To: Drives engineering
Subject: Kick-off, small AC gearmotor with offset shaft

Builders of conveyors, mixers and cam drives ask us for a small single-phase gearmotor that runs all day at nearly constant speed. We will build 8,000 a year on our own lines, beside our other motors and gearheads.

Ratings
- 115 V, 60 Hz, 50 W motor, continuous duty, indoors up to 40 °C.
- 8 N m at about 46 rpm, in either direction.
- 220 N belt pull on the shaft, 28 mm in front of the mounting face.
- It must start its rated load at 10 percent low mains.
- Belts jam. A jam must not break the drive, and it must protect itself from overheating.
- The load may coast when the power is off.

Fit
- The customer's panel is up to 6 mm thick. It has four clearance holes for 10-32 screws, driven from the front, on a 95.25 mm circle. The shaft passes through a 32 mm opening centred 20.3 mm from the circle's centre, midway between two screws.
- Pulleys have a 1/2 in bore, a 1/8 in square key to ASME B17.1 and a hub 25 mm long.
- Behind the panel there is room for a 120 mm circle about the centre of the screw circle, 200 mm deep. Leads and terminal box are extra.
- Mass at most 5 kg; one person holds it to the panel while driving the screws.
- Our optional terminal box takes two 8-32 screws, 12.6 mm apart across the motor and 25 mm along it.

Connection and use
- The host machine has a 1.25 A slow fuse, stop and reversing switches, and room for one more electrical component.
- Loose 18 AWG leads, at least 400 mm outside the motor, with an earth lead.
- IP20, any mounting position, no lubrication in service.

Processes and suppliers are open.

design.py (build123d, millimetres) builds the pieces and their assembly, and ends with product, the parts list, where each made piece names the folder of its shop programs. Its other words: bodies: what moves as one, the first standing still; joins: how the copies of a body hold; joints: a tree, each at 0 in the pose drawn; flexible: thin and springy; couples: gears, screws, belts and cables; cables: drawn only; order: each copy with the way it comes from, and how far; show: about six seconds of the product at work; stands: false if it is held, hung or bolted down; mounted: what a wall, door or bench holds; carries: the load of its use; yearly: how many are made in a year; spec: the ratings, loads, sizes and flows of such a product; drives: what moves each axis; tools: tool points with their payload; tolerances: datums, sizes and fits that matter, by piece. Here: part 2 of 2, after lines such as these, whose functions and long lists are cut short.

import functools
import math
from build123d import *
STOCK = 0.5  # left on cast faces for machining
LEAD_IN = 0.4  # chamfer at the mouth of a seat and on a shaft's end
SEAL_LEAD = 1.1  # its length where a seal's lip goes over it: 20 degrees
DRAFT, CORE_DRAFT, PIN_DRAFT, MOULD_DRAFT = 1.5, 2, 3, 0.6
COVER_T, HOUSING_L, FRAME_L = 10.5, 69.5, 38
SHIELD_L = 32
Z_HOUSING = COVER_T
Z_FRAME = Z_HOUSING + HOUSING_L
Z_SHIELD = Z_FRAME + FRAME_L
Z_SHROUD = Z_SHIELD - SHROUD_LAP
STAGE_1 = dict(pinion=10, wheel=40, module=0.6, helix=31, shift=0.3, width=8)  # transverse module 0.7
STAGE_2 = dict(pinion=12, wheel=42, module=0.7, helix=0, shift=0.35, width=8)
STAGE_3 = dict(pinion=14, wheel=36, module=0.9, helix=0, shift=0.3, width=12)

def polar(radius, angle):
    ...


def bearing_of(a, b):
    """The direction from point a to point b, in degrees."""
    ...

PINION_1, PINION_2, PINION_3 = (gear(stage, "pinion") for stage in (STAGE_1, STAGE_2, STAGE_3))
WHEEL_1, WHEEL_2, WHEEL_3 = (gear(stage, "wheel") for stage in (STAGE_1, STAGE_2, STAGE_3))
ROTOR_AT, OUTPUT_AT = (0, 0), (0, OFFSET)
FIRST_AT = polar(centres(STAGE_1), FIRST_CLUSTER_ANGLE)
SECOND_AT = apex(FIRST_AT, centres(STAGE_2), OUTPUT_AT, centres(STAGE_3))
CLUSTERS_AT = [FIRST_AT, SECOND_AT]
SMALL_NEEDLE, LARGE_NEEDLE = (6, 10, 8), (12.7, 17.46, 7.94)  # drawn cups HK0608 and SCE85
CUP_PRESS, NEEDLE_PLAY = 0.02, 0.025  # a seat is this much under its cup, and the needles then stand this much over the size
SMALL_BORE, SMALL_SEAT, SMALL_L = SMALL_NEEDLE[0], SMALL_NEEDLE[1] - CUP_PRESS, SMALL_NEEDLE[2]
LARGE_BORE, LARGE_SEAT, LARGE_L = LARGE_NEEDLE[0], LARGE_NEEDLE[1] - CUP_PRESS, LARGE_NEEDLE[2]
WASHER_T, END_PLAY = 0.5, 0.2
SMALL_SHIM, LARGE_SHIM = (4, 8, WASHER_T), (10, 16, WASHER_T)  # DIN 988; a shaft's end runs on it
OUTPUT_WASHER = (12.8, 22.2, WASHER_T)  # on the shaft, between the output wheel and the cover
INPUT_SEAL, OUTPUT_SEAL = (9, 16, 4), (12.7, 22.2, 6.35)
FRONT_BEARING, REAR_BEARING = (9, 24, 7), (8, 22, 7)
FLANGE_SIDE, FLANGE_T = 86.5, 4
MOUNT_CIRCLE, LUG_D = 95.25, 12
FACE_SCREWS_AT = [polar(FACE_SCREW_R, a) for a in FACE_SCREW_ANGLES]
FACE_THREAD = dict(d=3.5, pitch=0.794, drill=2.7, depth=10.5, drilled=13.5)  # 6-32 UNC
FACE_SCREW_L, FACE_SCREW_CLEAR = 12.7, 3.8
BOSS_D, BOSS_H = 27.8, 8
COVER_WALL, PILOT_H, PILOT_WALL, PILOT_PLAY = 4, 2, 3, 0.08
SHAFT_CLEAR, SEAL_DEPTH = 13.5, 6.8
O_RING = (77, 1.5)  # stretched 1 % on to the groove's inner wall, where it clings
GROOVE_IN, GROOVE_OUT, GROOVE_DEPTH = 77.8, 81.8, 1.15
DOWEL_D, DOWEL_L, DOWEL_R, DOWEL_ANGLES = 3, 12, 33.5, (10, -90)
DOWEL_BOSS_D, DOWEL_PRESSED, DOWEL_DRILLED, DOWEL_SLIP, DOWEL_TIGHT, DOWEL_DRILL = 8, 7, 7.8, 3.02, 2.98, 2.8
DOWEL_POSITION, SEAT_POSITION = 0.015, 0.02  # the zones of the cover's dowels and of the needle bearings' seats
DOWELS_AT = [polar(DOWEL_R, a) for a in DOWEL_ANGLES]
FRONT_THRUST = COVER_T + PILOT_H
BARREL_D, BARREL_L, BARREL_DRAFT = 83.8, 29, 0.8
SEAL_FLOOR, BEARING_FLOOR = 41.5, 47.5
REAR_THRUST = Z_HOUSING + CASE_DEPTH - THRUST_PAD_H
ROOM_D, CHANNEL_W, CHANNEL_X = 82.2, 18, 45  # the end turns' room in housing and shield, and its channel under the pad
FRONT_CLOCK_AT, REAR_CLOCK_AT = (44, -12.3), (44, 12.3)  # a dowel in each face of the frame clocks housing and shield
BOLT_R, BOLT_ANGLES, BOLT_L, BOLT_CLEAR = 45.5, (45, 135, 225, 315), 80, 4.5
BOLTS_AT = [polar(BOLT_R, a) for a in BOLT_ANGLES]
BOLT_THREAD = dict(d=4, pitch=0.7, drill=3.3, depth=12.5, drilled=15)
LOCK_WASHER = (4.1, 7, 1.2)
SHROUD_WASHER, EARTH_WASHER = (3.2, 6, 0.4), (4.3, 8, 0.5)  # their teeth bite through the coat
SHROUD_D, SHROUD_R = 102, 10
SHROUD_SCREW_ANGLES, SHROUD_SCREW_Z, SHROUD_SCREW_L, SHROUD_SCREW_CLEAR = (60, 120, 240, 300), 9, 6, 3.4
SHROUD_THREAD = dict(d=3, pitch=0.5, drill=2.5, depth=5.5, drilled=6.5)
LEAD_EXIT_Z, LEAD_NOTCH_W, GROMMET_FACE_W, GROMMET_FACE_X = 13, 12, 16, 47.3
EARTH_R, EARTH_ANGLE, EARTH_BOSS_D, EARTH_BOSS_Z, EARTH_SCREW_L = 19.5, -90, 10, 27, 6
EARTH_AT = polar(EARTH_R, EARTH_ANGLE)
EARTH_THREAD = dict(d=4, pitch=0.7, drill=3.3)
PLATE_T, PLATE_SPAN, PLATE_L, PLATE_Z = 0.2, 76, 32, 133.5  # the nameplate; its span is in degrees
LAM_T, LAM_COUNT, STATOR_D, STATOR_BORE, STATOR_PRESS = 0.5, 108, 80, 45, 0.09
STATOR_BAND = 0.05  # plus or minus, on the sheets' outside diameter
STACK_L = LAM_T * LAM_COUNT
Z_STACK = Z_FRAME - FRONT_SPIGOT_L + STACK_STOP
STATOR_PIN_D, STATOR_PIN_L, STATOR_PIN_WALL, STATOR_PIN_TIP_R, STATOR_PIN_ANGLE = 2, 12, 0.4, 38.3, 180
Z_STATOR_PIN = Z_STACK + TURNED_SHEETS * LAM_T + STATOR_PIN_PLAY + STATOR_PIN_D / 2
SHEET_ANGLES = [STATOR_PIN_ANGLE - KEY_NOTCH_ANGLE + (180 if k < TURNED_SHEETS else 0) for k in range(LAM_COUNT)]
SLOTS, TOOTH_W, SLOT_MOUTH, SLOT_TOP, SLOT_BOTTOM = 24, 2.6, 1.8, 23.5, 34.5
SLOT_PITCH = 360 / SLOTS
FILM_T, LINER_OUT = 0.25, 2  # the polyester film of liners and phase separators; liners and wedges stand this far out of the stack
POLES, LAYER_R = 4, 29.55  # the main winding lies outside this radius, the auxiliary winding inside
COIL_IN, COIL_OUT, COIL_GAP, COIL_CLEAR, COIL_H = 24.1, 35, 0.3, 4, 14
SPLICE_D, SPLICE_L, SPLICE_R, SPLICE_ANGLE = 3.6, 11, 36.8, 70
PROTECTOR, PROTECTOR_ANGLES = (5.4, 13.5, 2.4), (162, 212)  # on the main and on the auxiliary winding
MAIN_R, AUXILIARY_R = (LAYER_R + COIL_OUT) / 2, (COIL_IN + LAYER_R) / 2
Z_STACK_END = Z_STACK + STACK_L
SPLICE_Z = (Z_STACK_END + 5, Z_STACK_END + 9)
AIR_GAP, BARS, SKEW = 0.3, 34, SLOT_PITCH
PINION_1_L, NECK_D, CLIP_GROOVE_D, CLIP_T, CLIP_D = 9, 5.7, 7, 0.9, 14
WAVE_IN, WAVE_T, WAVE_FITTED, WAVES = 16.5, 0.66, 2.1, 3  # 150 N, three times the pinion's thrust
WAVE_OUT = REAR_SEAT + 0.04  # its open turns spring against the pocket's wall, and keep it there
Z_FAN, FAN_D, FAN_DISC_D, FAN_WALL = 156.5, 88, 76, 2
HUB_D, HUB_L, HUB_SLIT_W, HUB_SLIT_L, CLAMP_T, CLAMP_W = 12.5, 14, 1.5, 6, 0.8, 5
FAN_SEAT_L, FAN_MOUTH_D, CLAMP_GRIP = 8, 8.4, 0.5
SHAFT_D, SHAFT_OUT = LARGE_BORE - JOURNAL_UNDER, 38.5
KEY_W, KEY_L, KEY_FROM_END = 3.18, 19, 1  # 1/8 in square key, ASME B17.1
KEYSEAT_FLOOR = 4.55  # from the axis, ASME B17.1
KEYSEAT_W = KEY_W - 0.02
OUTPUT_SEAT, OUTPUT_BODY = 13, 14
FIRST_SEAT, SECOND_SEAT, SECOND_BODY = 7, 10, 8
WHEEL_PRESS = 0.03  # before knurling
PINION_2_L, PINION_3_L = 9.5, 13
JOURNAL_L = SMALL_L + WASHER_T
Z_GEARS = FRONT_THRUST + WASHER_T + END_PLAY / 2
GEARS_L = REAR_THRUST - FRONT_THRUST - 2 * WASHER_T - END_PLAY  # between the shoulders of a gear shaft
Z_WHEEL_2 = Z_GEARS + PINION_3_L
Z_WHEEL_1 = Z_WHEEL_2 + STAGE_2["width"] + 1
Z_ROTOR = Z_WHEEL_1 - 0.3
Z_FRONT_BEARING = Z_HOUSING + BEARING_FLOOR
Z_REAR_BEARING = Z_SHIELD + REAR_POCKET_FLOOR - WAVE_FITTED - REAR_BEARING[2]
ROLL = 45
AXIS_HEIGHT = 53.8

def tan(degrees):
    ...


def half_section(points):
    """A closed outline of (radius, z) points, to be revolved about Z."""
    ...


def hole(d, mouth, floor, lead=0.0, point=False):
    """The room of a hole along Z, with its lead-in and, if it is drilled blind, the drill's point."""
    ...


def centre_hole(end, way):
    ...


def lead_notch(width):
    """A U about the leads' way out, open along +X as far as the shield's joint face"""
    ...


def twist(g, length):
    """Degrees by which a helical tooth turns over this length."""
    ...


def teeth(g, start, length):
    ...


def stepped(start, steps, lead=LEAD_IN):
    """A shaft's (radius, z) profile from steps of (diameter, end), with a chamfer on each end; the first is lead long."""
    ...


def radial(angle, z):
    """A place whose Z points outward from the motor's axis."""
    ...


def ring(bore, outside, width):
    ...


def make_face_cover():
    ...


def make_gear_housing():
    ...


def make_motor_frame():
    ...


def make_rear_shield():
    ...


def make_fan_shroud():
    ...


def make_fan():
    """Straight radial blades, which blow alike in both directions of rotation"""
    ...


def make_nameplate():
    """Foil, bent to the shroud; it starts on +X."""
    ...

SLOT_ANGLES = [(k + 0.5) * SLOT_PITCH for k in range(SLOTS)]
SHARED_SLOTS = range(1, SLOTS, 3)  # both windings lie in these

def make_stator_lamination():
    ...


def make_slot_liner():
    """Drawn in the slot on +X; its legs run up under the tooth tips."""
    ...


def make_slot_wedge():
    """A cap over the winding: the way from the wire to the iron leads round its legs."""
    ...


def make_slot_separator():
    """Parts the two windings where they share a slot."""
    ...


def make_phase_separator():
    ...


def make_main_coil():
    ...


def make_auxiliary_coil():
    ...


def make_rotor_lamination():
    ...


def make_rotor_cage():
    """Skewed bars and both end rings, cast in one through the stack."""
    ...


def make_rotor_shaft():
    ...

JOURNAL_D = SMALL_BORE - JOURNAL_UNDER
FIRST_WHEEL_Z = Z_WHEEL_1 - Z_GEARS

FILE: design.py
FIRST_STEPS = [(JOURNAL_D, 0), (FIRST_SEAT, FIRST_WHEEL_Z - PINION_2_L), (PINION_2["tip"], FIRST_WHEEL_Z),
               (FIRST_SEAT + WHEEL_PRESS, GEARS_L), (JOURNAL_D, GEARS_L + JOURNAL_L)]
SECOND_STEPS = [(JOURNAL_D, 0), (PINION_3["tip"], PINION_3_L), (SECOND_SEAT + WHEEL_PRESS, PINION_3_L + STAGE_2["width"]),
                (SECOND_BODY, GEARS_L), (JOURNAL_D, GEARS_L + JOURNAL_L)]
SHAFT_TIP = -SHAFT_OUT - Z_GEARS
OUTPUT_STEPS = [(SHAFT_D, 0), (OUTPUT_SEAT + WHEEL_PRESS, STAGE_3["width"]), (OUTPUT_BODY, GEARS_L), (SHAFT_D, GEARS_L + LARGE_L + WASHER_T)]
KEYSEAT_END = SHAFT_TIP + KEY_FROM_END + KEY_L  # where the cutter's centre stops


def pinion_shaft(steps, pinion):
    toothed = [d for d, _ in steps].index(pinion["tip"])
    start, end = steps[toothed - 1][1], steps[toothed][1]
    with BuildPart() as shaft:
        revolve(half_section(stepped(-JOURNAL_L, [(JOURNAL_D - 1 if k == toothed else d, z) for k, (d, z) in enumerate(steps)])), Axis.Z)
        add(teeth(pinion, start, end - start))
    return shaft.part


def make_first_pinion_shaft():
    return pinion_shaft(FIRST_STEPS, PINION_2)


def make_second_pinion_shaft():
    return pinion_shaft(SECOND_STEPS, PINION_3)


def make_output_shaft():
    with BuildPart() as shaft:
        revolve(half_section(stepped(SHAFT_TIP, OUTPUT_STEPS, SEAL_LEAD)), Axis.Z)
        add(centre_hole(SHAFT_TIP, 1), mode=Mode.SUBTRACT)
        # Keyseat for a 1/8 in key, open at the end
        with BuildSketch(Plane.YZ.offset(KEYSEAT_FLOOR)):
            SlotCenterPoint((0, SHAFT_TIP), (0, KEYSEAT_END), KEYSEAT_W)
        extrude(amount=SHAFT_D, mode=Mode.SUBTRACT)
    return shaft.part


def steel_wheel(g, width, bore):
    with BuildPart() as wheel:
        add(teeth(g, 0, width))
        add(hole(bore, 0, width, LEAD_IN), mode=Mode.SUBTRACT)
        add(hole(bore, width, 0, LEAD_IN), mode=Mode.SUBTRACT)
    return wheel.part


def make_first_wheel():
    return steel_wheel(WHEEL_1, STAGE_1["width"], FIRST_SEAT)


def make_second_wheel():
    return steel_wheel(WHEEL_2, STAGE_2["width"], SECOND_SEAT)


def make_output_wheel():
    return steel_wheel(WHEEL_3, STAGE_3["width"], OUTPUT_SEAT)


# ======== Bought parts
def needle_bearing(bore, outside, width):
    """A drawn cup with a lip at each end; its needles are drawn as one ring"""
    needles, cup, lip = (bore + NEEDLE_PLAY) / 2, outside / 2, 0.35
    end = [(needles, 3 * lip), (needles + lip, 2 * lip), (needles + lip, 0), (cup - lip, 0), (cup, lip)]
    with BuildPart() as bearing:
        revolve(half_section([*end, *[(r, width - z) for r, z in reversed(end)]]), Axis.Z)
    return bearing.part


def bearing_rings(bore, outside, width):
    """The inner ring, and the outer ring with balls and shields."""
    shoulder, track, ball = bore + 0.32 * (outside - bore), (bore + outside) / 4, 0.14 * (outside - bore)
    with BuildPart() as inner:
        add(ring(bore, shoulder, width))
        chamfer(inner.edges().filter_by(GeomType.CIRCLE).group_by(SortBy.RADIUS)[0], 0.3)
        with Locations((0, 0, width / 2)):
            Torus(track, ball + 0.02, mode=Mode.SUBTRACT)
    with BuildPart() as outer:
        add(ring(shoulder + 0.1, outside, width))
        chamfer(outer.edges().filter_by(GeomType.CIRCLE).group_by(SortBy.RADIUS)[-1], 0.3)
        with Locations((0, 0, width / 2)):
            Torus(track, ball)
    return inner.part, outer.part


def lip_seal(bore, outside, width):
    """Its back stands on z = 0, its lip faces +Z."""
    r, big = bore / 2, outside / 2
    with BuildPart() as seal:
        revolve(half_section([(r + 0.5, 0), (big, 0), (big, width), (big - 1, width), (big - 1, 1), (r + 1.3, 1), (r + 1.3, width - 0.6),
                              (r + 0.4, width - 0.6), (r - 0.1, width - 1.4), (r + 0.5, width - 2.4)]), Axis.Z)
    return seal.part


def make_o_ring():
    with BuildPart() as o_ring:
        Torus(sum(O_RING) / 2, O_RING[1] / 2)
    return o_ring.part


def make_wave_washer():
    """Two nested turns of 0.33 strip, 3.2 high when free; drawn as one turn"""
    def wave(radius):
        rise = (WAVE_FITTED + 0.2 - WAVE_T) / 2
        return Edge.make_spline([Vector(*polar(radius, a), rise * (1 - math.cos(math.radians(WAVES * a)))) for a in range(0, 360, 10)], periodic=True)

    with BuildPart() as washer:
        add(Solid.extrude(Face.make_surface_from_curves(wave(WAVE_IN / 2), wave(WAVE_OUT / 2)), (0, 0, WAVE_T)))
    return washer.part


def make_retaining_ring():
    with BuildPart() as clip:
        with BuildSketch():
            Circle(CLIP_D / 2)
            Circle(CLIP_GROOVE_D / 2, mode=Mode.SUBTRACT)
            Rectangle(CLIP_D, 5.84, align=(Align.MIN, Align.CENTER), mode=Mode.SUBTRACT)
        extrude(amount=CLIP_T)
    return clip.part


def make_clamp_ring():
    with BuildPart() as clamp:
        bore = HUB_D - CLAMP_GRIP
        add(ring(bore, bore + 2 * CLAMP_T, CLAMP_W))
        Box(HUB_D, 1, 2 * CLAMP_W, align=(Align.MIN, Align.CENTER, Align.CENTER), mode=Mode.SUBTRACT)
    return clamp.part


def make_key():
    with BuildPart() as key:
        Box(KEY_W, KEY_W, KEY_L, align=(Align.MIN, Align.CENTER, Align.MIN))
        fillet(key.edges().filter_by(Axis.Y).group_by(Axis.X)[-1].sort_by(Axis.Z)[0], 1.2)
    return key.part


def make_dowel():
    with BuildPart() as dowel:
        Cylinder(DOWEL_D / 2, DOWEL_L, align=(Align.CENTER, Align.CENTER, Align.MIN))
        chamfer(dowel.edges().filter_by(GeomType.CIRCLE), 0.3)
    return dowel.part


def make_stator_pin():
    """A slotted spring pin to ISO 8752, drawn as closed by its hole"""
    with BuildPart() as pin:
        add(ring(STATOR_PIN_D - 2 * STATOR_PIN_WALL, STATOR_PIN_D, STATOR_PIN_L))
        chamfer(pin.edges().filter_by(GeomType.CIRCLE).group_by(SortBy.RADIUS)[-1], STATOR_PIN_WALL / 2)
        Box(STATOR_PIN_D, STATOR_PIN_WALL / 2, STATOR_PIN_L, align=(Align.MIN, Align.CENTER, Align.MIN), mode=Mode.SUBTRACT)
    return pin.part


def shank(d, length):
    return half_section([(0, 0), (d / 2, 0), (d / 2, 0.12 * d - length), (0.38 * d, -length), (0, -length)])


def make_face_screw():
    """6-32 with a hexagon washer head, 1/4 in across the flats. No socket fits beside the lug: it is driven by its cross recess"""
    with BuildPart() as screw:
        revolve(shank(FACE_THREAD["d"], FACE_SCREW_L), Axis.Z)
        Cylinder(3.9, 0.8, align=(Align.CENTER, Align.CENTER, Align.MIN))
        with BuildSketch():
            RegularPolygon(6.35 / 2, 6, major_radius=False)
        extrude(amount=3.5)
        with Locations((0, 0, 3.5)):
            add(hole(4.6, 0, -0.4), mode=Mode.SUBTRACT)
        with BuildSketch(Plane.XY.offset(3.5)):
            Rectangle(4, 0.9)
            Rectangle(0.9, 4)
        extrude(amount=-2.4, mode=Mode.SUBTRACT)
    return screw.part


def make_through_bolt():
    with BuildPart() as bolt:
        revolve(shank(BOLT_THREAD["d"], BOLT_L), Axis.Z)
        Cylinder(3.5, 4, align=(Align.CENTER, Align.CENTER, Align.MIN))
        chamfer(bolt.edges().sort_by(Axis.Z)[-1], 0.35)
        with BuildSketch(Plane.XY.offset(4)):
            RegularPolygon(1.5, 6, major_radius=False)
        extrude(amount=-2.2, mode=Mode.SUBTRACT)
    return bolt.part


def pan_screw(d, length, head_d, head_h):
    with BuildPart() as screw:
        revolve(shank(d, length), Axis.Z)
        Cylinder(head_d / 2, head_h, align=(Align.CENTER, Align.CENTER, Align.MIN))
        fillet(screw.edges().sort_by(Axis.Z)[-1], 0.55 * head_h)
        with BuildSketch(Plane.XY.offset(head_h)):
            Rectangle(d, 0.22 * d)
            Rectangle(0.22 * d, d)
        extrude(amount=-0.55 * head_h, mode=Mode.SUBTRACT)
    return screw.part


GROMMET_BORE, GROMMET_W, GROMMET_LIP, GROMMET_SLIT = 7, 15, 1.5, 0.2  # the bore squeezes the five leads, 7.3 across
GROMMET_GRIP = GROMMET_FACE_X - (CHANNEL_X - (LEAD_EXIT_Z + STOCK) * tan(DRAFT))


def make_grommet():
    """Fills the shield's notch; its slit lets it close round the leads. The outside of the wall is z = 0."""
    with BuildPart() as grommet:
        extrude(lead_notch(GROMMET_W), amount=GROMMET_LIP)
        extrude(lead_notch(LEAD_NOTCH_W), amount=-GROMMET_GRIP)
        extrude(Pos(0, 0, -GROMMET_GRIP) * lead_notch(GROMMET_W), amount=-GROMMET_LIP)
        Cylinder(GROMMET_BORE / 2, GROMMET_W, mode=Mode.SUBTRACT)
        fillet(grommet.edges().group_by(Axis.Z)[0] + grommet.edges().group_by(Axis.Z)[-1], 0.7)
        Box(LEAD_EXIT_Z, GROMMET_SLIT, GROMMET_W, align=(Align.MIN, Align.CENTER, Align.CENTER), mode=Mode.SUBTRACT)
    return grommet.part


LUG_T, LUG_REACH = 0.8, 13


def make_earth_lug():
    """A ring terminal; its crimp barrel points along +X."""
    with BuildPart() as lug:
        with BuildSketch():
            Circle(4)
            Rectangle(LUG_REACH - 4, 3, align=(Align.MIN, Align.CENTER))
            Circle(2.15, mode=Mode.SUBTRACT)
        extrude(amount=LUG_T)
        with BuildSketch(Plane.YZ.offset(LUG_REACH)):
            with Locations((0, LUG_T / 2)):
                Circle(1.8)
        extrude(amount=-6)
    return lug.part


def make_splice():
    with BuildPart() as splice:
        Cylinder(SPLICE_D / 2, SPLICE_L)
        fillet(splice.edges().filter_by(GeomType.CIRCLE), 0.4)
    return splice.part


def make_thermal_protector():
    """Both leads leave at its -Y end."""
    with BuildPart() as protector:
        Box(*PROTECTOR, align=(Align.CENTER, Align.CENTER, Align.MIN))
        fillet(protector.edges().filter_by(Axis.Y), 0.6)
    return protector.part


# ======== Placing
POSE = Plane(origin=(0, 0, AXIS_HEIGHT), x_dir=(0, -math.sin(math.radians(ROLL)), math.cos(math.radians(ROLL))), z_dir=(1, 0, 0)).location
FLIP = Rot(180, 0, 0)


def at(xy, z, angle=0):
    return POSE * Pos(*xy, z) * Rot(0, 0, angle)


def point(x, y, z):
    return [round(v, 3) for v in (POSE * Pos(x, y, z)).position]


def way(x, y, z):
    return [round(v, 4) for v in ((POSE * Pos(x, y, z)).position - POSE.position).normalized()]


def meshed(pinion, pinion_at, wheel, wheel_at):
    """The pinion's angle at which it meshes with a wheel that stands at 0."""
    line = bearing_of(wheel_at, pinion_at)
    return line + 180 - (0.5 - line * wheel["teeth"] / 360) * 360 / pinion["teeth"]


ROTOR_ANGLE = meshed(PINION_1, ROTOR_AT, WHEEL_1, FIRST_AT) - twist(PINION_1, Z_WHEEL_1 - Z_ROTOR)
FIRST_ANGLE = meshed(PINION_2, FIRST_AT, WHEEL_2, SECOND_AT)
SECOND_ANGLE = meshed(PINION_3, SECOND_AT, WHEEL_3, OUTPUT_AT)
KEY_ANGLE = 80
SPLICES = [(side * SPLICE_ANGLE, z) for side in (1, -1) for z in SPLICE_Z]
LUG_ANGLE = EARTH_ANGLE + 90
Z_EARTH_LUG = Z_SHIELD + EARTH_BOSS_Z - EARTH_WASHER[2] - LUG_T
PROTECTORS = list(zip((MAIN_R, AUXILIARY_R), PROTECTOR_ANGLES))

if __name__ == "__main__":
    stator_lamination, rotor_lamination = make_stator_lamination(), make_rotor_lamination()
    liner, wedge, slot_separator, separator = make_slot_liner(), make_slot_wedge(), make_slot_separator(), make_phase_separator()
    main_coil, auxiliary_coil, splice = make_main_coil(), make_auxiliary_coil(), make_splice()
    small_needle, large_needle = needle_bearing(*SMALL_NEEDLE), needle_bearing(*LARGE_NEEDLE)
    small_shim, lock_washer = ring(*SMALL_SHIM), ring(*LOCK_WASHER)
    front_inner, front_outer = bearing_rings(*FRONT_BEARING)
    rear_inner, rear_outer = bearing_rings(*REAR_BEARING)
    dowel, face_screw, bolt = make_dowel(), make_face_screw(), make_through_bolt()
    shroud_screw = pan_screw(SHROUD_THREAD["d"], SHROUD_SCREW_L, 5.6, 2.4)
    shroud_washer, protector = ring(*SHROUD_WASHER), make_thermal_protector()
    shroud_holes = [POSE * radial(a, Z_SHIELD + SHROUD_SCREW_Z) * Pos(0, 0, SHROUD_D / 2) for a in SHROUD_SCREW_ANGLES]
    shims_z = (FRONT_THRUST - SMALL_L - WASHER_T, REAR_THRUST + SMALL_L)
    assembly = Compound(children=[
        at(ROTOR_AT, Z_HOUSING) * make_gear_housing(),  # Gear housing-1
        at(ROTOR_AT, 0) * make_face_cover(),  # Face cover-1
        at(ROTOR_AT, Z_FRAME) * make_motor_frame(),  # Motor frame-1
        at(ROTOR_AT, Z_SHIELD) * make_rear_shield(),  # Rear shield-1
        at(ROTOR_AT, Z_SHROUD) * make_fan_shroud(),  # Fan shroud-1
        at(ROTOR_AT, PLATE_Z, 90 - PLATE_SPAN / 2) * make_nameplate(),  # Nameplate-1
        *[at(ROTOR_AT, Z_STACK + k * LAM_T, a) * stator_lamination for k, a in enumerate(SHEET_ANGLES)],  # Stator lamination
        POSE * radial(STATOR_PIN_ANGLE, Z_STATOR_PIN) * Pos(0, 0, STATOR_PIN_TIP_R) * make_stator_pin(),  # Stator pin-1
        *[at(ROTOR_AT, Z_STACK - LINER_OUT, a) * liner for a in SLOT_ANGLES],  # Slot liner
        *[at(ROTOR_AT, Z_STACK - LINER_OUT, a) * wedge for a in SLOT_ANGLES],  # Slot wedge
        *[at(ROTOR_AT, Z_STACK - COIL_CLEAR, SLOT_ANGLES[k]) * slot_separator for k in SHARED_SLOTS],  # Slot separator
        *[at(ROTOR_AT, Z_STACK + STACK_L / 2, k * 360 / POLES) * main_coil for k in range(POLES)],  # Main coil
        *[at(ROTOR_AT, Z_STACK + STACK_L / 2, (k + 0.5) * 360 / POLES) * auxiliary_coil for k in range(POLES)],  # Auxiliary coil
        *[at(ROTOR_AT, z) * separator for z in (Z_STACK - COIL_H, Z_STACK_END + LINER_OUT)],  # Phase separator
        *[at(polar(SPLICE_R, a), z, a) * Rot(90, 0, 0) * splice for a, z in SPLICES],  # Lead splice
        *[at(polar(r, a), Z_STACK_END + COIL_H, a) * protector for r, a in PROTECTORS],  # Thermal protector
        at(ROTOR_AT, Z_ROTOR, ROTOR_ANGLE) * make_rotor_shaft(),  # Rotor shaft-1
        *[at(ROTOR_AT, Z_STACK + k * LAM_T, (k + 0.5) * SKEW / LAM_COUNT) * rotor_lamination for k in range(LAM_COUNT)],  # Rotor lamination
        at(ROTOR_AT, Z_STACK) * make_rotor_cage(),  # Rotor cage-1
        at(ROTOR_AT, Z_FRONT_BEARING) * front_inner,  # Front bearing inner ring-1
        at(ROTOR_AT, Z_FRONT_BEARING) * front_outer,  # Front bearing outer ring-1
        at(ROTOR_AT, Z_REAR_BEARING) * rear_inner,  # Rear bearing inner ring-1
        at(ROTOR_AT, Z_REAR_BEARING) * rear_outer,  # Rear bearing outer ring-1
        at(ROTOR_AT, Z_FRONT_BEARING - CLIP_T) * make_retaining_ring(),  # Retaining ring-1
        at(ROTOR_AT, Z_REAR_BEARING + REAR_BEARING[2] - 0.1) * make_wave_washer(),  # Wave washer-1
        at(ROTOR_AT, Z_FAN, ROTOR_ANGLE) * make_fan(),  # Fan-1
        at(ROTOR_AT, Z_FAN + HUB_L - CLAMP_W - 1, ROTOR_ANGLE) * make_clamp_ring(),  # Fan clamp ring-1
        at(FIRST_AT, Z_GEARS, FIRST_ANGLE) * make_first_pinion_shaft(),  # First pinion shaft-1
        at(FIRST_AT, Z_WHEEL_1) * make_first_wheel(),  # First wheel-1
        at(SECOND_AT, Z_GEARS, SECOND_ANGLE) * make_second_pinion_shaft(),  # Second pinion shaft-1
        at(SECOND_AT, Z_WHEEL_2) * make_second_wheel(),  # Second wheel-1
        at(OUTPUT_AT, Z_GEARS, KEY_ANGLE) * make_output_shaft(),  # Output shaft-1
        at(OUTPUT_AT, Z_GEARS) * make_output_wheel(),  # Output wheel-1
        at(OUTPUT_AT, KEY_FROM_END - SHAFT_OUT, KEY_ANGLE) * Pos(KEYSEAT_FLOOR, 0, 0) * make_key(),  # Key-1
        *[at(xy, z) * small_needle for z in (FRONT_THRUST - SMALL_L, REAR_THRUST) for xy in CLUSTERS_AT],  # Cluster needle bearing
        *[at(OUTPUT_AT, z) * large_needle for z in (FRONT_THRUST - LARGE_L, REAR_THRUST)],  # Output needle bearing
        *[at(xy, z) * small_shim for z in shims_z for xy in CLUSTERS_AT],  # Cluster thrust washer
        at(OUTPUT_AT, FRONT_THRUST) * ring(*OUTPUT_WASHER),  # Output thrust washer-1
        at(OUTPUT_AT, REAR_THRUST + LARGE_L) * ring(*LARGE_SHIM),  # Output end washer-1
        at(ROTOR_AT, Z_HOUSING + SEAL_FLOOR + INPUT_SEAL[2]) * FLIP * lip_seal(*INPUT_SEAL),  # Input seal-1
        at(OUTPUT_AT, SEAL_DEPTH - BOSS_H - OUTPUT_SEAL[2]) * lip_seal(*OUTPUT_SEAL),  # Output seal-1
        at(ROTOR_AT, COVER_T - GROOVE_DEPTH / 2) * make_o_ring(),  # Case O-ring-1
        *[at(xy, FRONT_THRUST + STOCK + DOWEL_PRESSED - DOWEL_L) * dowel for xy in DOWELS_AT],  # Dowel pin
        at(FRONT_CLOCK_AT, Z_FRAME + DOWEL_PRESSED - DOWEL_L) * dowel,  # Dowel pin-3
        at(REAR_CLOCK_AT, Z_SHIELD - DOWEL_PRESSED) * dowel,  # Dowel pin-4
        *[at(xy, COVER_T - FLANGE_T) * FLIP * face_screw for xy in FACE_SCREWS_AT],  # Face screw
        *[at(xy, Z_SHIELD + SHIELD_L) * lock_washer for xy in BOLTS_AT],  # Lock washer
        *[at(xy, Z_SHIELD + SHIELD_L + LOCK_WASHER[2]) * bolt for xy in BOLTS_AT],  # Through bolt
        *[place * shroud_washer for place in shroud_holes],  # Shroud washer
        *[place * Pos(0, 0, SHROUD_WASHER[2]) * shroud_screw for place in shroud_holes],  # Shroud screw
        POSE * radial(0, Z_SHIELD + LEAD_EXIT_Z) * Pos(0, 0, GROMMET_FACE_X) * make_grommet(),  # Lead grommet-1
        at(EARTH_AT, Z_EARTH_LUG + LUG_T) * ring(*EARTH_WASHER),  # Earth washer-1
        at(EARTH_AT, Z_EARTH_LUG, LUG_ANGLE) * make_earth_lug(),  # Earth lug-1
        at(EARTH_AT, Z_EARTH_LUG) * FLIP * pan_screw(EARTH_THREAD["d"], EARTH_SCREW_L, 8, 3.1),  # Earth screw-1
    ])


def copies(name, count):
    return [f"{name}-{k + 1}" for k in range(count)]


def made(name, material, finish, **more):
    return {name: {"folder": name.lower().replace(" ", "_"), "material": material, "finish": finish, **more}}


def gear_case_tolerances(joint_z, dowel_d, dowel_z, seat_z):
    """Cover and housing are each measured from their joint face and dowel holes, which are cut in one set-up with the bearing seats."""
    dowels = [[*polar(DOWEL_R - dowel_d / 2, angle), dowel_z] for angle in DOWEL_ANGLES]
    seats = [[*xy, seat_z] for xy in (*CLUSTERS_AT, OUTPUT_AT)]
    return {"datums": [[0, (GROOVE_OUT + BARREL_D) / 4, joint_z], *dowels],
            "features": [*[{"at": place, "size": "H7", "position": DOWEL_POSITION} for place in dowels],
                         *[{"at": place, "size": "H7", "position": SEAT_POSITION, "ra": 0.8} for place in seats]]}


def put(*names, come=None, travel=None, **more):
    """A step of the assembly; the piece comes from the direction given in the motor's frame."""
    return {"put": list(names), **({"from": way(*come), "travel": travel} if come else {}), **more}


def cable(d, finish, points):
    """A cable on the frame, running smoothly through points given in the motor's frame."""
    spots = [Vector(p) for p in points]
    chords = [(b - a) / (b - a).length**2 for a, b in zip(spots, spots[1:])]
    headings = [chords[0], *(a + b for a, b in zip(chords, chords[1:])), chords[-1]]
    return {"d": d, "finish": finish, "through": [["frame", point(*p), way(*h.normalized())] for p, h in zip(spots, headings)]}


def round_motor(*places):
    """Points from (radius, angle, z)."""
    return [(*polar(r, angle), z) for r, angle, z in places]


def lead(name, colour, place, inside):
    """From its terminal through its place in the grommet to the coil outside, and its stripped strands."""
    y, z = polar(LEAD_D * 0.85, place)
    *coil, tip = [(x, y, z + COILS_BACK) for x, y, z in LEAD_COILS[name]]
    through = [(x, y, Z_SHIELD + LEAD_EXIT_Z + z) for x in (CHANNEL_X, GROMMET_FACE_X + GROMMET_LIP)]
    end, out = Vector(coil[-1]), Vector(tip) - Vector(coil[-1])
    across = out.cross(Vector(1, 0, 0)).normalized()
    strands = [cable(STRAND_D, "tin", [end + across * k * 0.25, end + out / 2 + across * k * 0.45, end + out * (1 - abs(k) / 12) + across * k * 0.9]) for k in range(-2, 3)]
    return [cable(LEAD_D, colour, inside + through + coil), *strands]


def from_splice(side, z, exit_z):
    """A lead's way from its splice along the end turns into the channel"""
    return round_motor((SPLICE_R + 0.4, side * (SPLICE_ANGLE - 8.5), z), (SPLICE_R + 0.3, side * 48, z), (SPLICE_R + 0.3, side * 32, z),
                       (SPLICE_R + 0.3, side * 16, (z + exit_z) / 2), (SPLICE_R + 2.7, side * 6.3, exit_z))


def winding_wire(*places):
    return cable(WIRE_D, "copper", round_motor(*places))


def protector_leads(r, angle, gap):
    """The protector lies in series, between the two poles that meet at this gap"""
    end, z = angle - math.degrees(math.atan(PROTECTOR[1] / 2 / r)), Z_STACK_END + COIL_H + PROTECTOR[2] / 2
    return [winding_wire((r + 0.7 + side, end, z), (r + side, gap + 4 * side + 8, z - 0.4), (r + side / 2, gap + 4 * side, z - 3.5)) for side in (-1, 1)]


def lacing(angle):
    """A turn of cord that ties the leads to the end turns and takes their pull"""
    inner, outer, low, high = COIL_IN - 0.4, SPLICE_R + 2, Z_STACK_END + LINER_OUT - 0.4, Z_STACK_END + COIL_H + 0.3
    loop = [(inner, low + 3), (inner, high - 2.5), (inner + 2, high), (COIL_OUT - 1.5, high), (outer, SPLICE_Z[1]), (outer, SPLICE_Z[0] - 0.5),
            (COIL_OUT, low + 1.5), (LAYER_R + 1, low), (LAYER_R - 1, low), (inner + 1, low + 1.3), (inner, low + 2.5)]
    return cable(CORD_D, "white plastic", round_motor(*[(r, angle, z) for r, z in loop]))


LEAD_D, STRAND_D, WIRE_D, CORD_D = 2.7, 0.45, 0.5, 0.5  # 18 AWG leads
COILS_BACK = 2  # the leads' bundle lies this far behind the places listed in LEAD_COILS

# The leads are cut 550 long; the turns that lie hidden in their bundle are left out
LEAD_COILS = {  # where each lead lies above the motor, and last the tip of its stripped strands
    "earth": [(57.5, -3, 128), (65, -9, 118.5), (71.5, -16.5, 108.5), (76, -24.5, 97.5), (77, -28, 87.5), (76, -28, 77), (72.5, -23, 67),
        (68, -13.5, 60.5), (64, -1, 60), (60.5, 9.5, 65.5), (57, 18.5, 77.5), (53.5, 27.5, 93.5), (53, 31.5, 108), (54.5, 28, 121), (55.5, 17.5, 133),
        (56.5, 2.5, 140.5), (56.5, -13, 142.5), (56, -25, 138), (58.5, -34, 128.5), (62.5, -39, 115), (61.5, -39.5, 103), (58, -37.5, 94.5),
        (54.5, -33.5, 86.5), (52.5, -36.5, 79)],
    "main start": [(54.5, -5.5, 125), (58.5, -15.5, 122), (60, -24, 123), (60.5, -30.5, 129.5), (60.5, -35, 142), (65, -34.5, 151), (69, -30, 153),
        (71.5, -24.5, 148.5), (72, -25, 140), (70.5, -30.5, 133.5), (67.5, -37, 127.5), (63.5, -41, 120.5), (59.5, -41.5, 112.5), (57, -34.5, 103.5),
        (57, -23.5, 96.5), (59.5, -12.5, 94.5), (63, -3, 97.5), (66.5, 2.5, 104.5), (68, 2, 114.5), (65.5, -4.5, 126), (60.5, -13.5, 136.5),
        (58.5, -25.5, 139.5), (56.5, -35, 134), (53, -38.5, 124), (52, -36, 112), (58.5, -26.5, 100.5), (63, -15.5, 93), (65, -4, 89.5),
        (66, 6.5, 88), (62, 10, 83)],
    "main end": [(55, -1.5, 124.5), (59.5, -9.5, 123.5), (63, -15, 127), (66.5, -17.5, 135), (69, -22, 142), (69.5, -29, 144), (68, -37, 142),
        (65.5, -43.5, 137), (63, -47, 129.5), (61, -47, 119), (60, -43, 109), (56.5, -38, 99), (55, -27, 93), (54, -13.5, 89.5), (55.5, -3, 94),
        (57, 5.5, 108), (58, 11, 122.5), (59, 9, 134.5), (59, 0, 144), (55.5, -12, 149), (51, -26, 150.5), (46.5, -37.5, 144), (43, -42, 131),
        (49, -39, 110.5), (63, -28.5, 92), (65.5, -17.5, 87.5), (65, -7, 86), (63, 1.5, 83), (62, 1.5, 90.5)],
    "auxiliary start": [(54, -5, 128.5), (62, -9.5, 127), (67, -16.5, 128), (69.5, -22, 134), (67, -31, 142), (63, -42.5, 147.5), (59, -53, 147.5),
        (56.5, -59, 143.5), (52, -58.5, 135.5), (49.5, -52, 123.5), (49.5, -43, 110), (51.5, -32.5, 96), (53.5, -21, 86), (55.5, -10, 84.5),
        (58, -2, 90), (60, 3.5, 103.5), (59, 4.5, 120.5), (55, -2, 137), (52.5, -14, 147), (53, -26, 146), (54, -33.5, 133), (59, -34.5, 115),
        (60, -32.5, 101), (58.5, -24, 93.5), (59.5, -10.5, 91), (62.5, 0.5, 91.5), (64, 7, 91), (63, 17, 97)],
    "auxiliary end": [(53.5, 1.5, 129.5), (57.5, 0, 130.5), (63.5, -5.5, 132.5), (65.5, -17, 139.5), (60.5, -31, 146), (56.5, -40, 144),
        (52.5, -45, 136), (50, -43.5, 124.5), (48.5, -35, 111.5), (51, -21, 100), (53, -4, 97), (54.5, 7.5, 102), (57, 14, 111), (60.5, 13, 122.5),
        (62.5, 5, 133), (63, -8, 139), (62, -20, 137.5), (58.5, -27.5, 129.5), (55.5, -33, 118), (55, -39.5, 108), (56, -42, 97.5), (59, -35.5, 87),
        (61.5, -23, 80.5), (62.5, -10, 78.5), (64, 1.5, 80), (63, 11, 86.5)],
}
Z_JUMPER, Z_OVER, Z_LUG = Z_STACK_END + COIL_H / 2, Z_STACK_END + COIL_H + 0.8, Z_EARTH_LUG + LUG_T / 2
SPLICE_BACK = SPLICE_ANGLE + 8.5
Z_LEADS = [Z_SHIELD + LEAD_EXIT_Z + side * 1.4 for side in (-1, 1)]  # in the channel
EARTH_WAY = [(EARTH_AT[0] + LUG_REACH, EARTH_AT[1], Z_LUG), (21, EARTH_AT[1], Z_LUG), (29, -18, Z_LUG - 1), (35, -12.5, Z_LUG - 3), (37.3, -6, Z_LUG - 6.5), (40, -1.7, Z_LUG - 9.7)]
FRONT, REAR = (0, 0, -1), (0, 0, 1)
STATOR_STACK, ROTOR_STACK = copies("Stator lamination", LAM_COUNT), copies("Rotor lamination", LAM_COUNT)
LINERS, WEDGES, SLOT_SEPARATORS = copies("Slot liner", SLOTS), copies("Slot wedge", SLOTS), copies("Slot separator", len(SHARED_SLOTS))
COVER_NEEDLES = ["Cluster needle bearing-1", "Cluster needle bearing-2", "Output needle bearing-1"]
HOUSING_NEEDLES = ["Cluster needle bearing-3", "Cluster needle bearing-4", "Output needle bearing-2"]
MAIN_COILS, AUXILIARY_COILS = copies("Main coil", POLES), copies("Auxiliary coil", POLES)
RATIOS = [stage["wheel"] / stage["pinion"] for stage in (STAGE_1, STAGE_2, STAGE_3)]
# The rotor gives 50.9 W, 0.29 N m; it starts with 0.44 N m (0.35 at 10 % low mains) and breaks down at 0.73.
# On needles the 36:1 train passes 88 %: 8 N m with the side load and both seals take 0.27 N m, and 0.29 to break away.
ROTOR_RPM, RATED_NM, PEAK_NM, SIDE_LOAD = 1660, 8, 22, 220
BLACK = "black paint"
AXIS = way(*REAR)

product = {
    "name": "AC gearmotor with offset shaft",
    "yearly": 8000,
    "pieces": {
        **made("Gear housing", "aluminium A380", BLACK),
        **made("Face cover", "aluminium A380", BLACK),
        **made("Motor frame", "aluminium A380", BLACK),
        **made("Rear shield", "aluminium A380", BLACK),
        **made("Fan shroud", "steel DC01", BLACK),
        **made("Nameplate", "aluminium 1050-H14", "aluminium"),
        **made("Stator lamination", "electrical steel M400-50A", "steel"),
        **made("Rotor lamination", "electrical steel M400-50A", "steel"),  # the strip's own coat insulates these sheets
        **made("Rotor cage", "aluminium A380", "aluminium"),  # an alloy cage, for starting torque; the ratings are worked out for it
        **made("Slot liner", "PET", "white plastic"),
        **made("Slot wedge", "PET", "white plastic"),
        **made("Slot separator", "PET", "white plastic"),
        **made("Phase separator", "PET", "white plastic"),
        **made("Rotor shaft", "alloy steel 42CrMo4", "steel"),
        **made("Fan", "PA6-GF30", "black plastic"),
        **made("First pinion shaft", "case-hardening steel 16MnCr5", "steel"),
        **made("First wheel", "alloy steel 42CrMo4", "steel"),  # as sold, 30 HRC, under a pinion of 45
        **made("Second pinion shaft", "case-hardening steel 16MnCr5", "steel"),
        **made("Second wheel", "case-hardening steel 16MnCr5", "steel"),
        **made("Output shaft", "case-hardening steel 16MnCr5", "steel"),
        **made("Output wheel", "case-hardening steel 16MnCr5", "steel"),
        # The wire is bought; the maker winds, inserts, laces and varnishes it. Four poles share the 115 V. Each is drawn as one solid
        "Main coil": {"bought": "enamelled copper winding wire 0.475 mm, grade 2, 115 V: 31.3 m for one pole of 96 + 48 turns", "material": "copper", "finish": "copper", "grams": 50},
        "Auxiliary coil": {"bought": "enamelled copper winding wire 0.425 mm, grade 2, 115 V: 34.8 m for one pole of 115 + 54 turns", "material": "copper", "finish": "copper", "grams": 44},
        "Thermal protector": {"bought": "insulated bimetal thermal protector 13.5 x 5.4 x 2.4, opens at 130 C, 250 V 3 A", "material": "PBT-GF30", "finish": "white plastic", "grams": 0.8},
        "Lead splice": {"bought": "insulated crimp splice for winding wire and 18 AWG", "material": "PA6", "finish": "white plastic", "grams": 0.4},
        "Front bearing inner ring": {"bought": "BEARING 609"},
        "Front bearing outer ring": {"bought": "BEARING 609"},
        "Rear bearing inner ring": {"bought": "BEARING 608"},
        "Rear bearing outer ring": {"bought": "BEARING 608"},
        "Retaining ring": {"bought": "DIN6799 7"},
        "Wave washer": {"bought": "nested wave spring that clings in a 22 mm bore, two turns of 0.33 strip, 150 N at 2.1 mm", "material": "spring steel", "finish": "blackened steel", "flexible": True, "grams": 0.9},
        "Fan clamp ring": {"bought": "spring steel hub compression ring 12.5 x 5", "material": "spring steel", "finish": "blackened steel", "flexible": True, "grams": 1.3},
        "Key": {"bought": "square key 1/8 x 1/8 x 3/4 in, ASME B17.1", "material": "steel C45", "finish": "steel", "grams": 1.6},
        "Cluster needle bearing": {"bought": "drawn cup needle bearing HK0608, 6 x 10 x 8", "material": "bearing steel 100Cr6", "finish": "steel", "grams": 2.1},
        "Output needle bearing": {"bought": "drawn cup needle bearing SCE85, 1/2 x 11/16 x 5/16 in", "material": "bearing steel 100Cr6", "finish": "steel", "grams": 4.5},
        "Cluster thrust washer": {"bought": "hardened shim washer DIN 988 4 x 8 x 0.5", "material": "spring steel", "finish": "steel", "grams": 0.15},
        "Output thrust washer": {"bought": "hardened shim washer 1/2 x 7/8 x 0.020 in", "material": "spring steel", "finish": "steel", "grams": 1},
        "Output end washer": {"bought": "hardened shim washer DIN 988 10 x 16 x 0.5", "material": "spring steel", "finish": "steel", "grams": 0.5},
        "Input seal": {"bought": "NBR radial lip seal 9 x 16 x 4", "material": "rubber NBR", "finish": "black rubber", "grams": 1.5},
        "Output seal": {"bought": "NBR radial lip seal 1/2 x 7/8 x 1/4 in", "material": "rubber NBR", "finish": "black rubber", "grams": 4},
        "Case O-ring": {"bought": "ORING 77x1.5", "material": "rubber NBR"},
        "Dowel pin": {"bought": "ISO2338 3x12"},
        "Stator pin": {"bought": f"slotted spring pin ISO 8752 {STATOR_PIN_D} x {STATOR_PIN_L}", "material": "spring steel", "finish": "blackened steel", "grams": 0.2},
        "Face screw": {"bought": "Phillips serrated hex washer head machine screw 6-32 x 1/2 in", "material": "bolt steel 23MnB4", "finish": "zinc steel", "grams": 1.7,
                       "threads": [{"male": True, "d": FACE_THREAD["d"], "pitch": FACE_THREAD["pitch"], "from": [0, 0, 0], "to": [0, 0, -FACE_SCREW_L]}]},
        "Lock washer": {"bought": "spring lock washer DIN 7980 4", "material": "spring steel", "finish": "zinc steel", "grams": 0.2},
        "Through bolt": {"bought": f"ISO4762 M4x{BOLT_L}"},
        "Shroud screw": {"bought": f"ISO7045 M3x{SHROUD_SCREW_L}", "finish": "zinc steel"},
        "Shroud washer": {"bought": "serrated lock washer DIN 6798 A 3.2", "material": "spring steel", "finish": "zinc steel", "grams": 0.06},
        "Earth washer": {"bought": "serrated lock washer DIN 6798 A 4.3", "material": "spring steel", "finish": "zinc steel", "grams": 0.14},
        "Lead grommet": {"bought": "slit U-shaped rubber edge grommet, 7 bore for a 12 notch", "material": "rubber NBR", "finish": "black rubber", "grams": 1.4},
        "Earth lug": {"bought": "crimp ring terminal M4 for 18 AWG", "material": "copper", "finish": "tin", "grams": 0.7},
        "Earth screw": {"bought": f"ISO7045 M4x{EARTH_SCREW_L}", "finish": "zinc steel"},
    },
    "bodies": {
        "frame": ["Gear housing-1"],
        "output": ["Output shaft-1", "Output wheel-1", "Key-1"],
        "second cluster": ["Second pinion shaft-1", "Second wheel-1"],
        "first cluster": ["First pinion shaft-1", "First wheel-1"],
        "rotor": ["Rotor shaft-1", *ROTOR_STACK, "Rotor cage-1", "Front bearing inner ring-1", "Rear bearing inner ring-1",
                  "Retaining ring-1", "Fan-1", "Fan clamp ring-1"],
    },
    "joins": [
        # The sheets are bonded to one stack on a mandrel, with a baked epoxy; the frame, at 150 C, is shrunk on to it
        *[[a, b, "glue"] for a, b in zip(STATOR_STACK, STATOR_STACK[1:])],
        *[[lamination, "Motor frame-1", "press"] for lamination in STATOR_STACK],
        # The cast core goes on to the knurl in one, up to the shoulder; it is then ground true to the journals, and balanced
        *[[lamination, "Rotor shaft-1", "press"] for lamination in ROTOR_STACK],
        *[["Rotor cage-1", lamination, "overmould"] for lamination in ROTOR_STACK],
        # The dip varnish bonds insulation and windings to the whole stack; one joint of each is listed
        *[[liner, STATOR_STACK[0], "glue"] for liner in LINERS],
        *[[wedge, liner, "glue"] for wedge, liner in zip(WEDGES, LINERS)],
        *[[strip, LINERS[k], "glue"] for strip, k in zip(SLOT_SEPARATORS, SHARED_SLOTS)],
        *[[coil, LINERS[(6 * k + 2) % SLOTS], "glue"] for k, coil in enumerate(MAIN_COILS)],
        *[[coil, LINERS[(6 * k + 5) % SLOTS], "glue"] for k, coil in enumerate(AUXILIARY_COILS)],
        *[[strip, MAIN_COILS[1], "glue"] for strip in copies("Phase separator", 2)],
        *[[splice, MAIN_COILS[1 if angle > 0 else 3], "glue"] for splice, (angle, _) in zip(copies("Lead splice", 4), SPLICES)],
        ["Thermal protector-1", MAIN_COILS[2], "glue"],
        ["Thermal protector-2", AUXILIARY_COILS[2], "glue"],
        ["Front bearing inner ring-1", "Rotor shaft-1", "press"],
        ["Rear bearing inner ring-1", "Rotor shaft-1", "press"],
        ["Fan-1", "Rotor shaft-1", "press"],
        ["Fan clamp ring-1", "Fan-1", "clamp"],
        ["First wheel-1", "First pinion shaft-1", "press"],
        ["Second wheel-1", "Second pinion shaft-1", "press"],
        ["Output wheel-1", "Output shaft-1", "press"],
        ["Key-1", "Output shaft-1", "press"],
        ["Wave washer-1", "Rear shield-1", "press"],
        *[[pin, "Motor frame-1", "press"] for pin in ("Dowel pin-3", "Dowel pin-4", "Stator pin-1")],
        # The seals' rubber rims are 0.2 over their seats, and are drawn as fitted
        *[[part, "Face cover-1", "press"] for part in (*COVER_NEEDLES, "Output seal-1")],
        *[[part, "Gear housing-1", "press"] for part in (*HOUSING_NEEDLES, "Input seal-1", "Dowel pin-1", "Dowel pin-2")],
        ["Nameplate-1", "Fan shroud-1", "glue"],
    ],
    "tolerances": {
        "Face cover": gear_case_tolerances(COVER_T, DOWEL_SLIP, FRONT_THRUST - DOWEL_PRESSED / 2, FRONT_THRUST - SMALL_L / 2),
        "Gear housing": gear_case_tolerances(0, DOWEL_TIGHT, PILOT_H + STOCK + DOWEL_PRESSED / 2, REAR_THRUST - Z_HOUSING + SMALL_L / 2),
        # The stack is tight in every cold frame
        "Stator lamination": {"features": [{"at": [0, (STATOR_D + STATOR_PRESS) / 2, LAM_T / 2], "size": [-STATOR_BAND, STATOR_BAND]}]},
        "Motor frame": {"features": [{"at": [0, STATOR_D / 2, FRAME_L / 2], "size": "H7"}]},
    },
    "joints": [
        {"name": "output", "type": "hinge", "on": "frame", "moves": "output", "at": point(*OUTPUT_AT, Z_GEARS), "axis": AXIS},
        {"name": "second cluster", "type": "hinge", "on": "frame", "moves": "second cluster", "at": point(*SECOND_AT, Z_WHEEL_2), "axis": AXIS},
        {"name": "first cluster", "type": "hinge", "on": "frame", "moves": "first cluster", "at": point(*FIRST_AT, Z_WHEEL_1), "axis": AXIS},
        {"name": "rotor", "type": "hinge", "on": "frame", "moves": "rotor", "at": point(*ROTOR_AT, Z_STACK + STACK_L / 2), "axis": AXIS},
    ],
    "couples": [
        {"follows": "second cluster", "drive": "output", "ratio": -RATIOS[2], "between": ["Second pinion shaft-1", "Output wheel-1"]},
        {"follows": "first cluster", "drive": "second cluster", "ratio": -RATIOS[1], "between": ["First pinion shaft-1", "Second wheel-1"]},
        {"follows": "rotor", "drive": "first cluster", "ratio": -RATIOS[0], "between": ["Rotor shaft-1", "First wheel-1"]},
    ],
    "tools": [{"on": "Output shaft-1", "at": point(*OUTPUT_AT, KEY_FROM_END + KEY_L / 2 - SHAFT_OUT), "payload_kg": round(SIDE_LOAD / 9.81)}],
    "drives": [{"joint": "output", "by": [MAIN_COILS[0], "Rotor cage-1"], "rated": RATED_NM, "peak": PEAK_NM,
                "speed": round(6 * ROTOR_RPM / math.prod(RATIOS)), "brake": False}],
    # Supply: 115 V 60 Hz, 0.99 A running and 2.5 A at start, from the host machine, which has the 1.25 A slow fuse, the stop button, the reversing
    # switch and the 12.5 uF 370 V run capacitor. Main winding: the two blue leads, across the supply. Auxiliary winding: the two black leads,
    # across the supply through the capacitor; swapping them reverses the shaft. Each winding has its thermal protector in series.
    # Earth: the green lead, to its own screw in the rear shield. The fan sits on the rotor; there is no driver, brake, encoder or sensor.
    "cables": [
        *lead("earth", "#2f9d72 plastic", 90, EARTH_WAY),
        *lead("main start", "#4a6fc4 plastic", 234, from_splice(-1, SPLICE_Z[0], Z_LEADS[0])),
        *lead("main end", "#4a6fc4 plastic", 306, from_splice(1, SPLICE_Z[0], Z_LEADS[0])),
        *lead("auxiliary start", "black plastic", 162, from_splice(-1, SPLICE_Z[1], Z_LEADS[1])),
        *lead("auxiliary end", "black plastic", 18, from_splice(1, SPLICE_Z[1], Z_LEADS[1])),
        # The four poles of each winding are in series, and its two ends go to the splices
        *[winding_wire((MAIN_R, gap - 3, Z_JUMPER), (MAIN_R, gap + 3, Z_JUMPER)) for gap in (45, 315)],
        *[winding_wire((AUXILIARY_R, gap - 3, Z_JUMPER), (AUXILIARY_R, gap + 3, Z_JUMPER)) for gap in (90, 270)],
        *protector_leads(*PROTECTORS[0], 135), *protector_leads(*PROTECTORS[1], 180),
        *[lacing(side * tooth * SLOT_PITCH) for side in (-1, 1) for tooth in (2, 3)],
        winding_wire((COIL_OUT, 140, Z_JUMPER), (SPLICE_R, 125, Z_JUMPER - 1), (SPLICE_R, 100, SPLICE_Z[0]), (SPLICE_R, SPLICE_BACK, SPLICE_Z[0])),
        winding_wire((COIL_OUT, -110, Z_JUMPER), (SPLICE_R, -100, SPLICE_Z[0] + 1), (SPLICE_R, -90, SPLICE_Z[0]), (SPLICE_R, -SPLICE_BACK, SPLICE_Z[0])),
        *[winding_wire((AUXILIARY_R, side * 60, Z_OVER - 1), (LAYER_R + 1, side * 80, Z_OVER), (COIL_OUT, side * 92, Z_OVER - 0.5), (SPLICE_R, side * 94, Z_JUMPER + 3),
                       (SPLICE_R, side * 86, SPLICE_Z[1]), (SPLICE_R, side * SPLICE_BACK, SPLICE_Z[1])) for side in (-1, 1)],
    ],
    "order": [
        {"group": "stator stack", "steps": [put(STATOR_STACK[0]), *[put(lamination, come=REAR, travel=5) for lamination in STATOR_STACK[1:]],
                                            put(*LINERS, come=REAR, travel=60),
                                            put(*MAIN_COILS, in_place="wound"),  # both windings are wound on formers and drawn into the slots
                                            put(*SLOT_SEPARATORS, come=REAR, travel=75),
                                            put("Phase separator-1", come=FRONT, travel=15), put("Phase separator-2", come=REAR, travel=15),
                                            # One stroke of the inserter takes in the wedges and the second winding, whose end turns are formed after
                                            put(*WEDGES, come=REAR, travel=75), put(*AUXILIARY_COILS, in_place="wound"),
                                            *[put(splice, come=(*polar(1, angle), 0), travel=10) for splice, (angle, _) in zip(copies("Lead splice", 4), SPLICES)],
                                            put(*copies("Thermal protector", 2), come=REAR, travel=10)]},
        {"group": "stator", "steps": [put("Motor frame-1"), put("@stator stack", come=REAR, travel=75),  # a key on the press lines the notch up with the pin's hole
                                      put("Stator pin-1", come=(*polar(1, STATOR_PIN_ANGLE), 0), travel=15),
                                      put("Dowel pin-3", come=FRONT, travel=15), put("Dowel pin-4", come=REAR, travel=15)]},
        {"group": "rotor core", "steps": [put(ROTOR_STACK[0]), *[put(lamination, come=REAR, travel=5) for lamination in ROTOR_STACK[1:]],
                                          put("Rotor cage-1", come=FRONT, travel=65)]},  # it is cast through the stack
        {"group": "rotor", "steps": [put("Rotor shaft-1"), put("@rotor core", come=REAR, travel=100),
                                     put("Front bearing inner ring-1", "Front bearing outer ring-1", come=FRONT, travel=35),
                                     put("Retaining ring-1", come=(-1, 0, 0), travel=15),
                                     put("Rear bearing inner ring-1", "Rear bearing outer ring-1", come=REAR, travel=40)]},
        {"group": "rear shield", "steps": [put("Rear shield-1"),
                                           *[put(part, come=FRONT, travel=30) for part in ("Earth washer-1", "Earth lug-1", "Earth screw-1")],
                                           put("Wave washer-1", come=FRONT, travel=30)]},
        {"group": "cover", "steps": [put("Face cover-1"), put("Cluster thrust washer-1", "Cluster thrust washer-2", come=REAR, travel=15),
                                     put(*COVER_NEEDLES, come=REAR, travel=15), put("Case O-ring-1", come=REAR, travel=10)]},
        {"group": "first cluster", "steps": [put("First pinion shaft-1"), put("First wheel-1", come=REAR, travel=25)]},
        {"group": "second cluster", "steps": [put("Second pinion shaft-1"), put("Second wheel-1", come=REAR, travel=30)]},
        {"group": "output", "steps": [put("Output shaft-1"), put("Output wheel-1", come=FRONT, travel=70)]},
        put("Gear housing-1"),
        put("Cluster thrust washer-3", "Cluster thrust washer-4", "Output end washer-1", come=FRONT, travel=50),
        put(*HOUSING_NEEDLES, "Dowel pin-1", "Dowel pin-2", come=FRONT, travel=50),
        put("Input seal-1", come=REAR, travel=35),
        put("@rotor", come=REAR, travel=50),  # a pointed thimble on the pinion leads it through the seal, and comes off in the open gear case
        put("@stator", come=REAR, travel=115),
        put("@rear shield", come=REAR, travel=55),  # the earth lead lies in its notch, and the stator's leads slip in beside it
        put(*copies("Lock washer", 4), come=REAR, travel=10),
        put(*copies("Through bolt", 4), come=REAR, travel=80),
        put("Lead grommet-1", come=(1, 0, 0), travel=10),
        put("@first cluster", come=FRONT, travel=50, lead=round(math.pi * WHEEL_1["pitch"] / tan(WHEEL_1["helix"]), 1), at=point(*FIRST_AT, Z_WHEEL_1)),
        put("@second cluster", come=FRONT, travel=50),
        put("@output", come=FRONT, travel=50),
        # The case is filled with 40 g of soft grease here
        put("Output thrust washer-1", come=FRONT, travel=55),
        put("@cover", come=FRONT, travel=55),
        put(*copies("Face screw", 4), come=FRONT, travel=20),
        put("Output seal-1", come=FRONT, travel=45),  # over a thin tapered sleeve that covers the keyseat
        put("Fan-1", come=REAR, travel=20),
        put("Fan clamp ring-1", come=REAR, travel=15),
        put("Fan shroud-1", come=REAR, travel=65),
        *[put(f"{part}-{k + 1}", come=(*polar(1, angle), 0), travel=10) for k, angle in enumerate(SHROUD_SCREW_ANGLES) for part in ("Shroud washer", "Shroud screw")],
        put("Nameplate-1", come=(0, 1, 0), travel=15),
        put("Key-1", come=(*polar(1, KEY_ANGLE), 0), travel=10),
    ],
    "show": [{"move": {"output": 720}, "seconds": 2.6, "steady": True}, {"move": {"output": 720}, "seconds": 0.6},
             {"move": {"output": 0}, "seconds": 2.6, "steady": True}],
    "carries": [{"on": ["Output shaft-1"], "newtons": SIDE_LOAD}],
    "stands": False,
    "mounted": ["Face cover-1"],
    "spec": {"grams": 4000, "volts": 115, "watts": 104, "ip": 20, "mates": [["Face cover-1", f"PCD {MOUNT_CIRCLE}"]],
             "loads": [{"joint": "output", "newton_metres": RATED_NM}]},
}
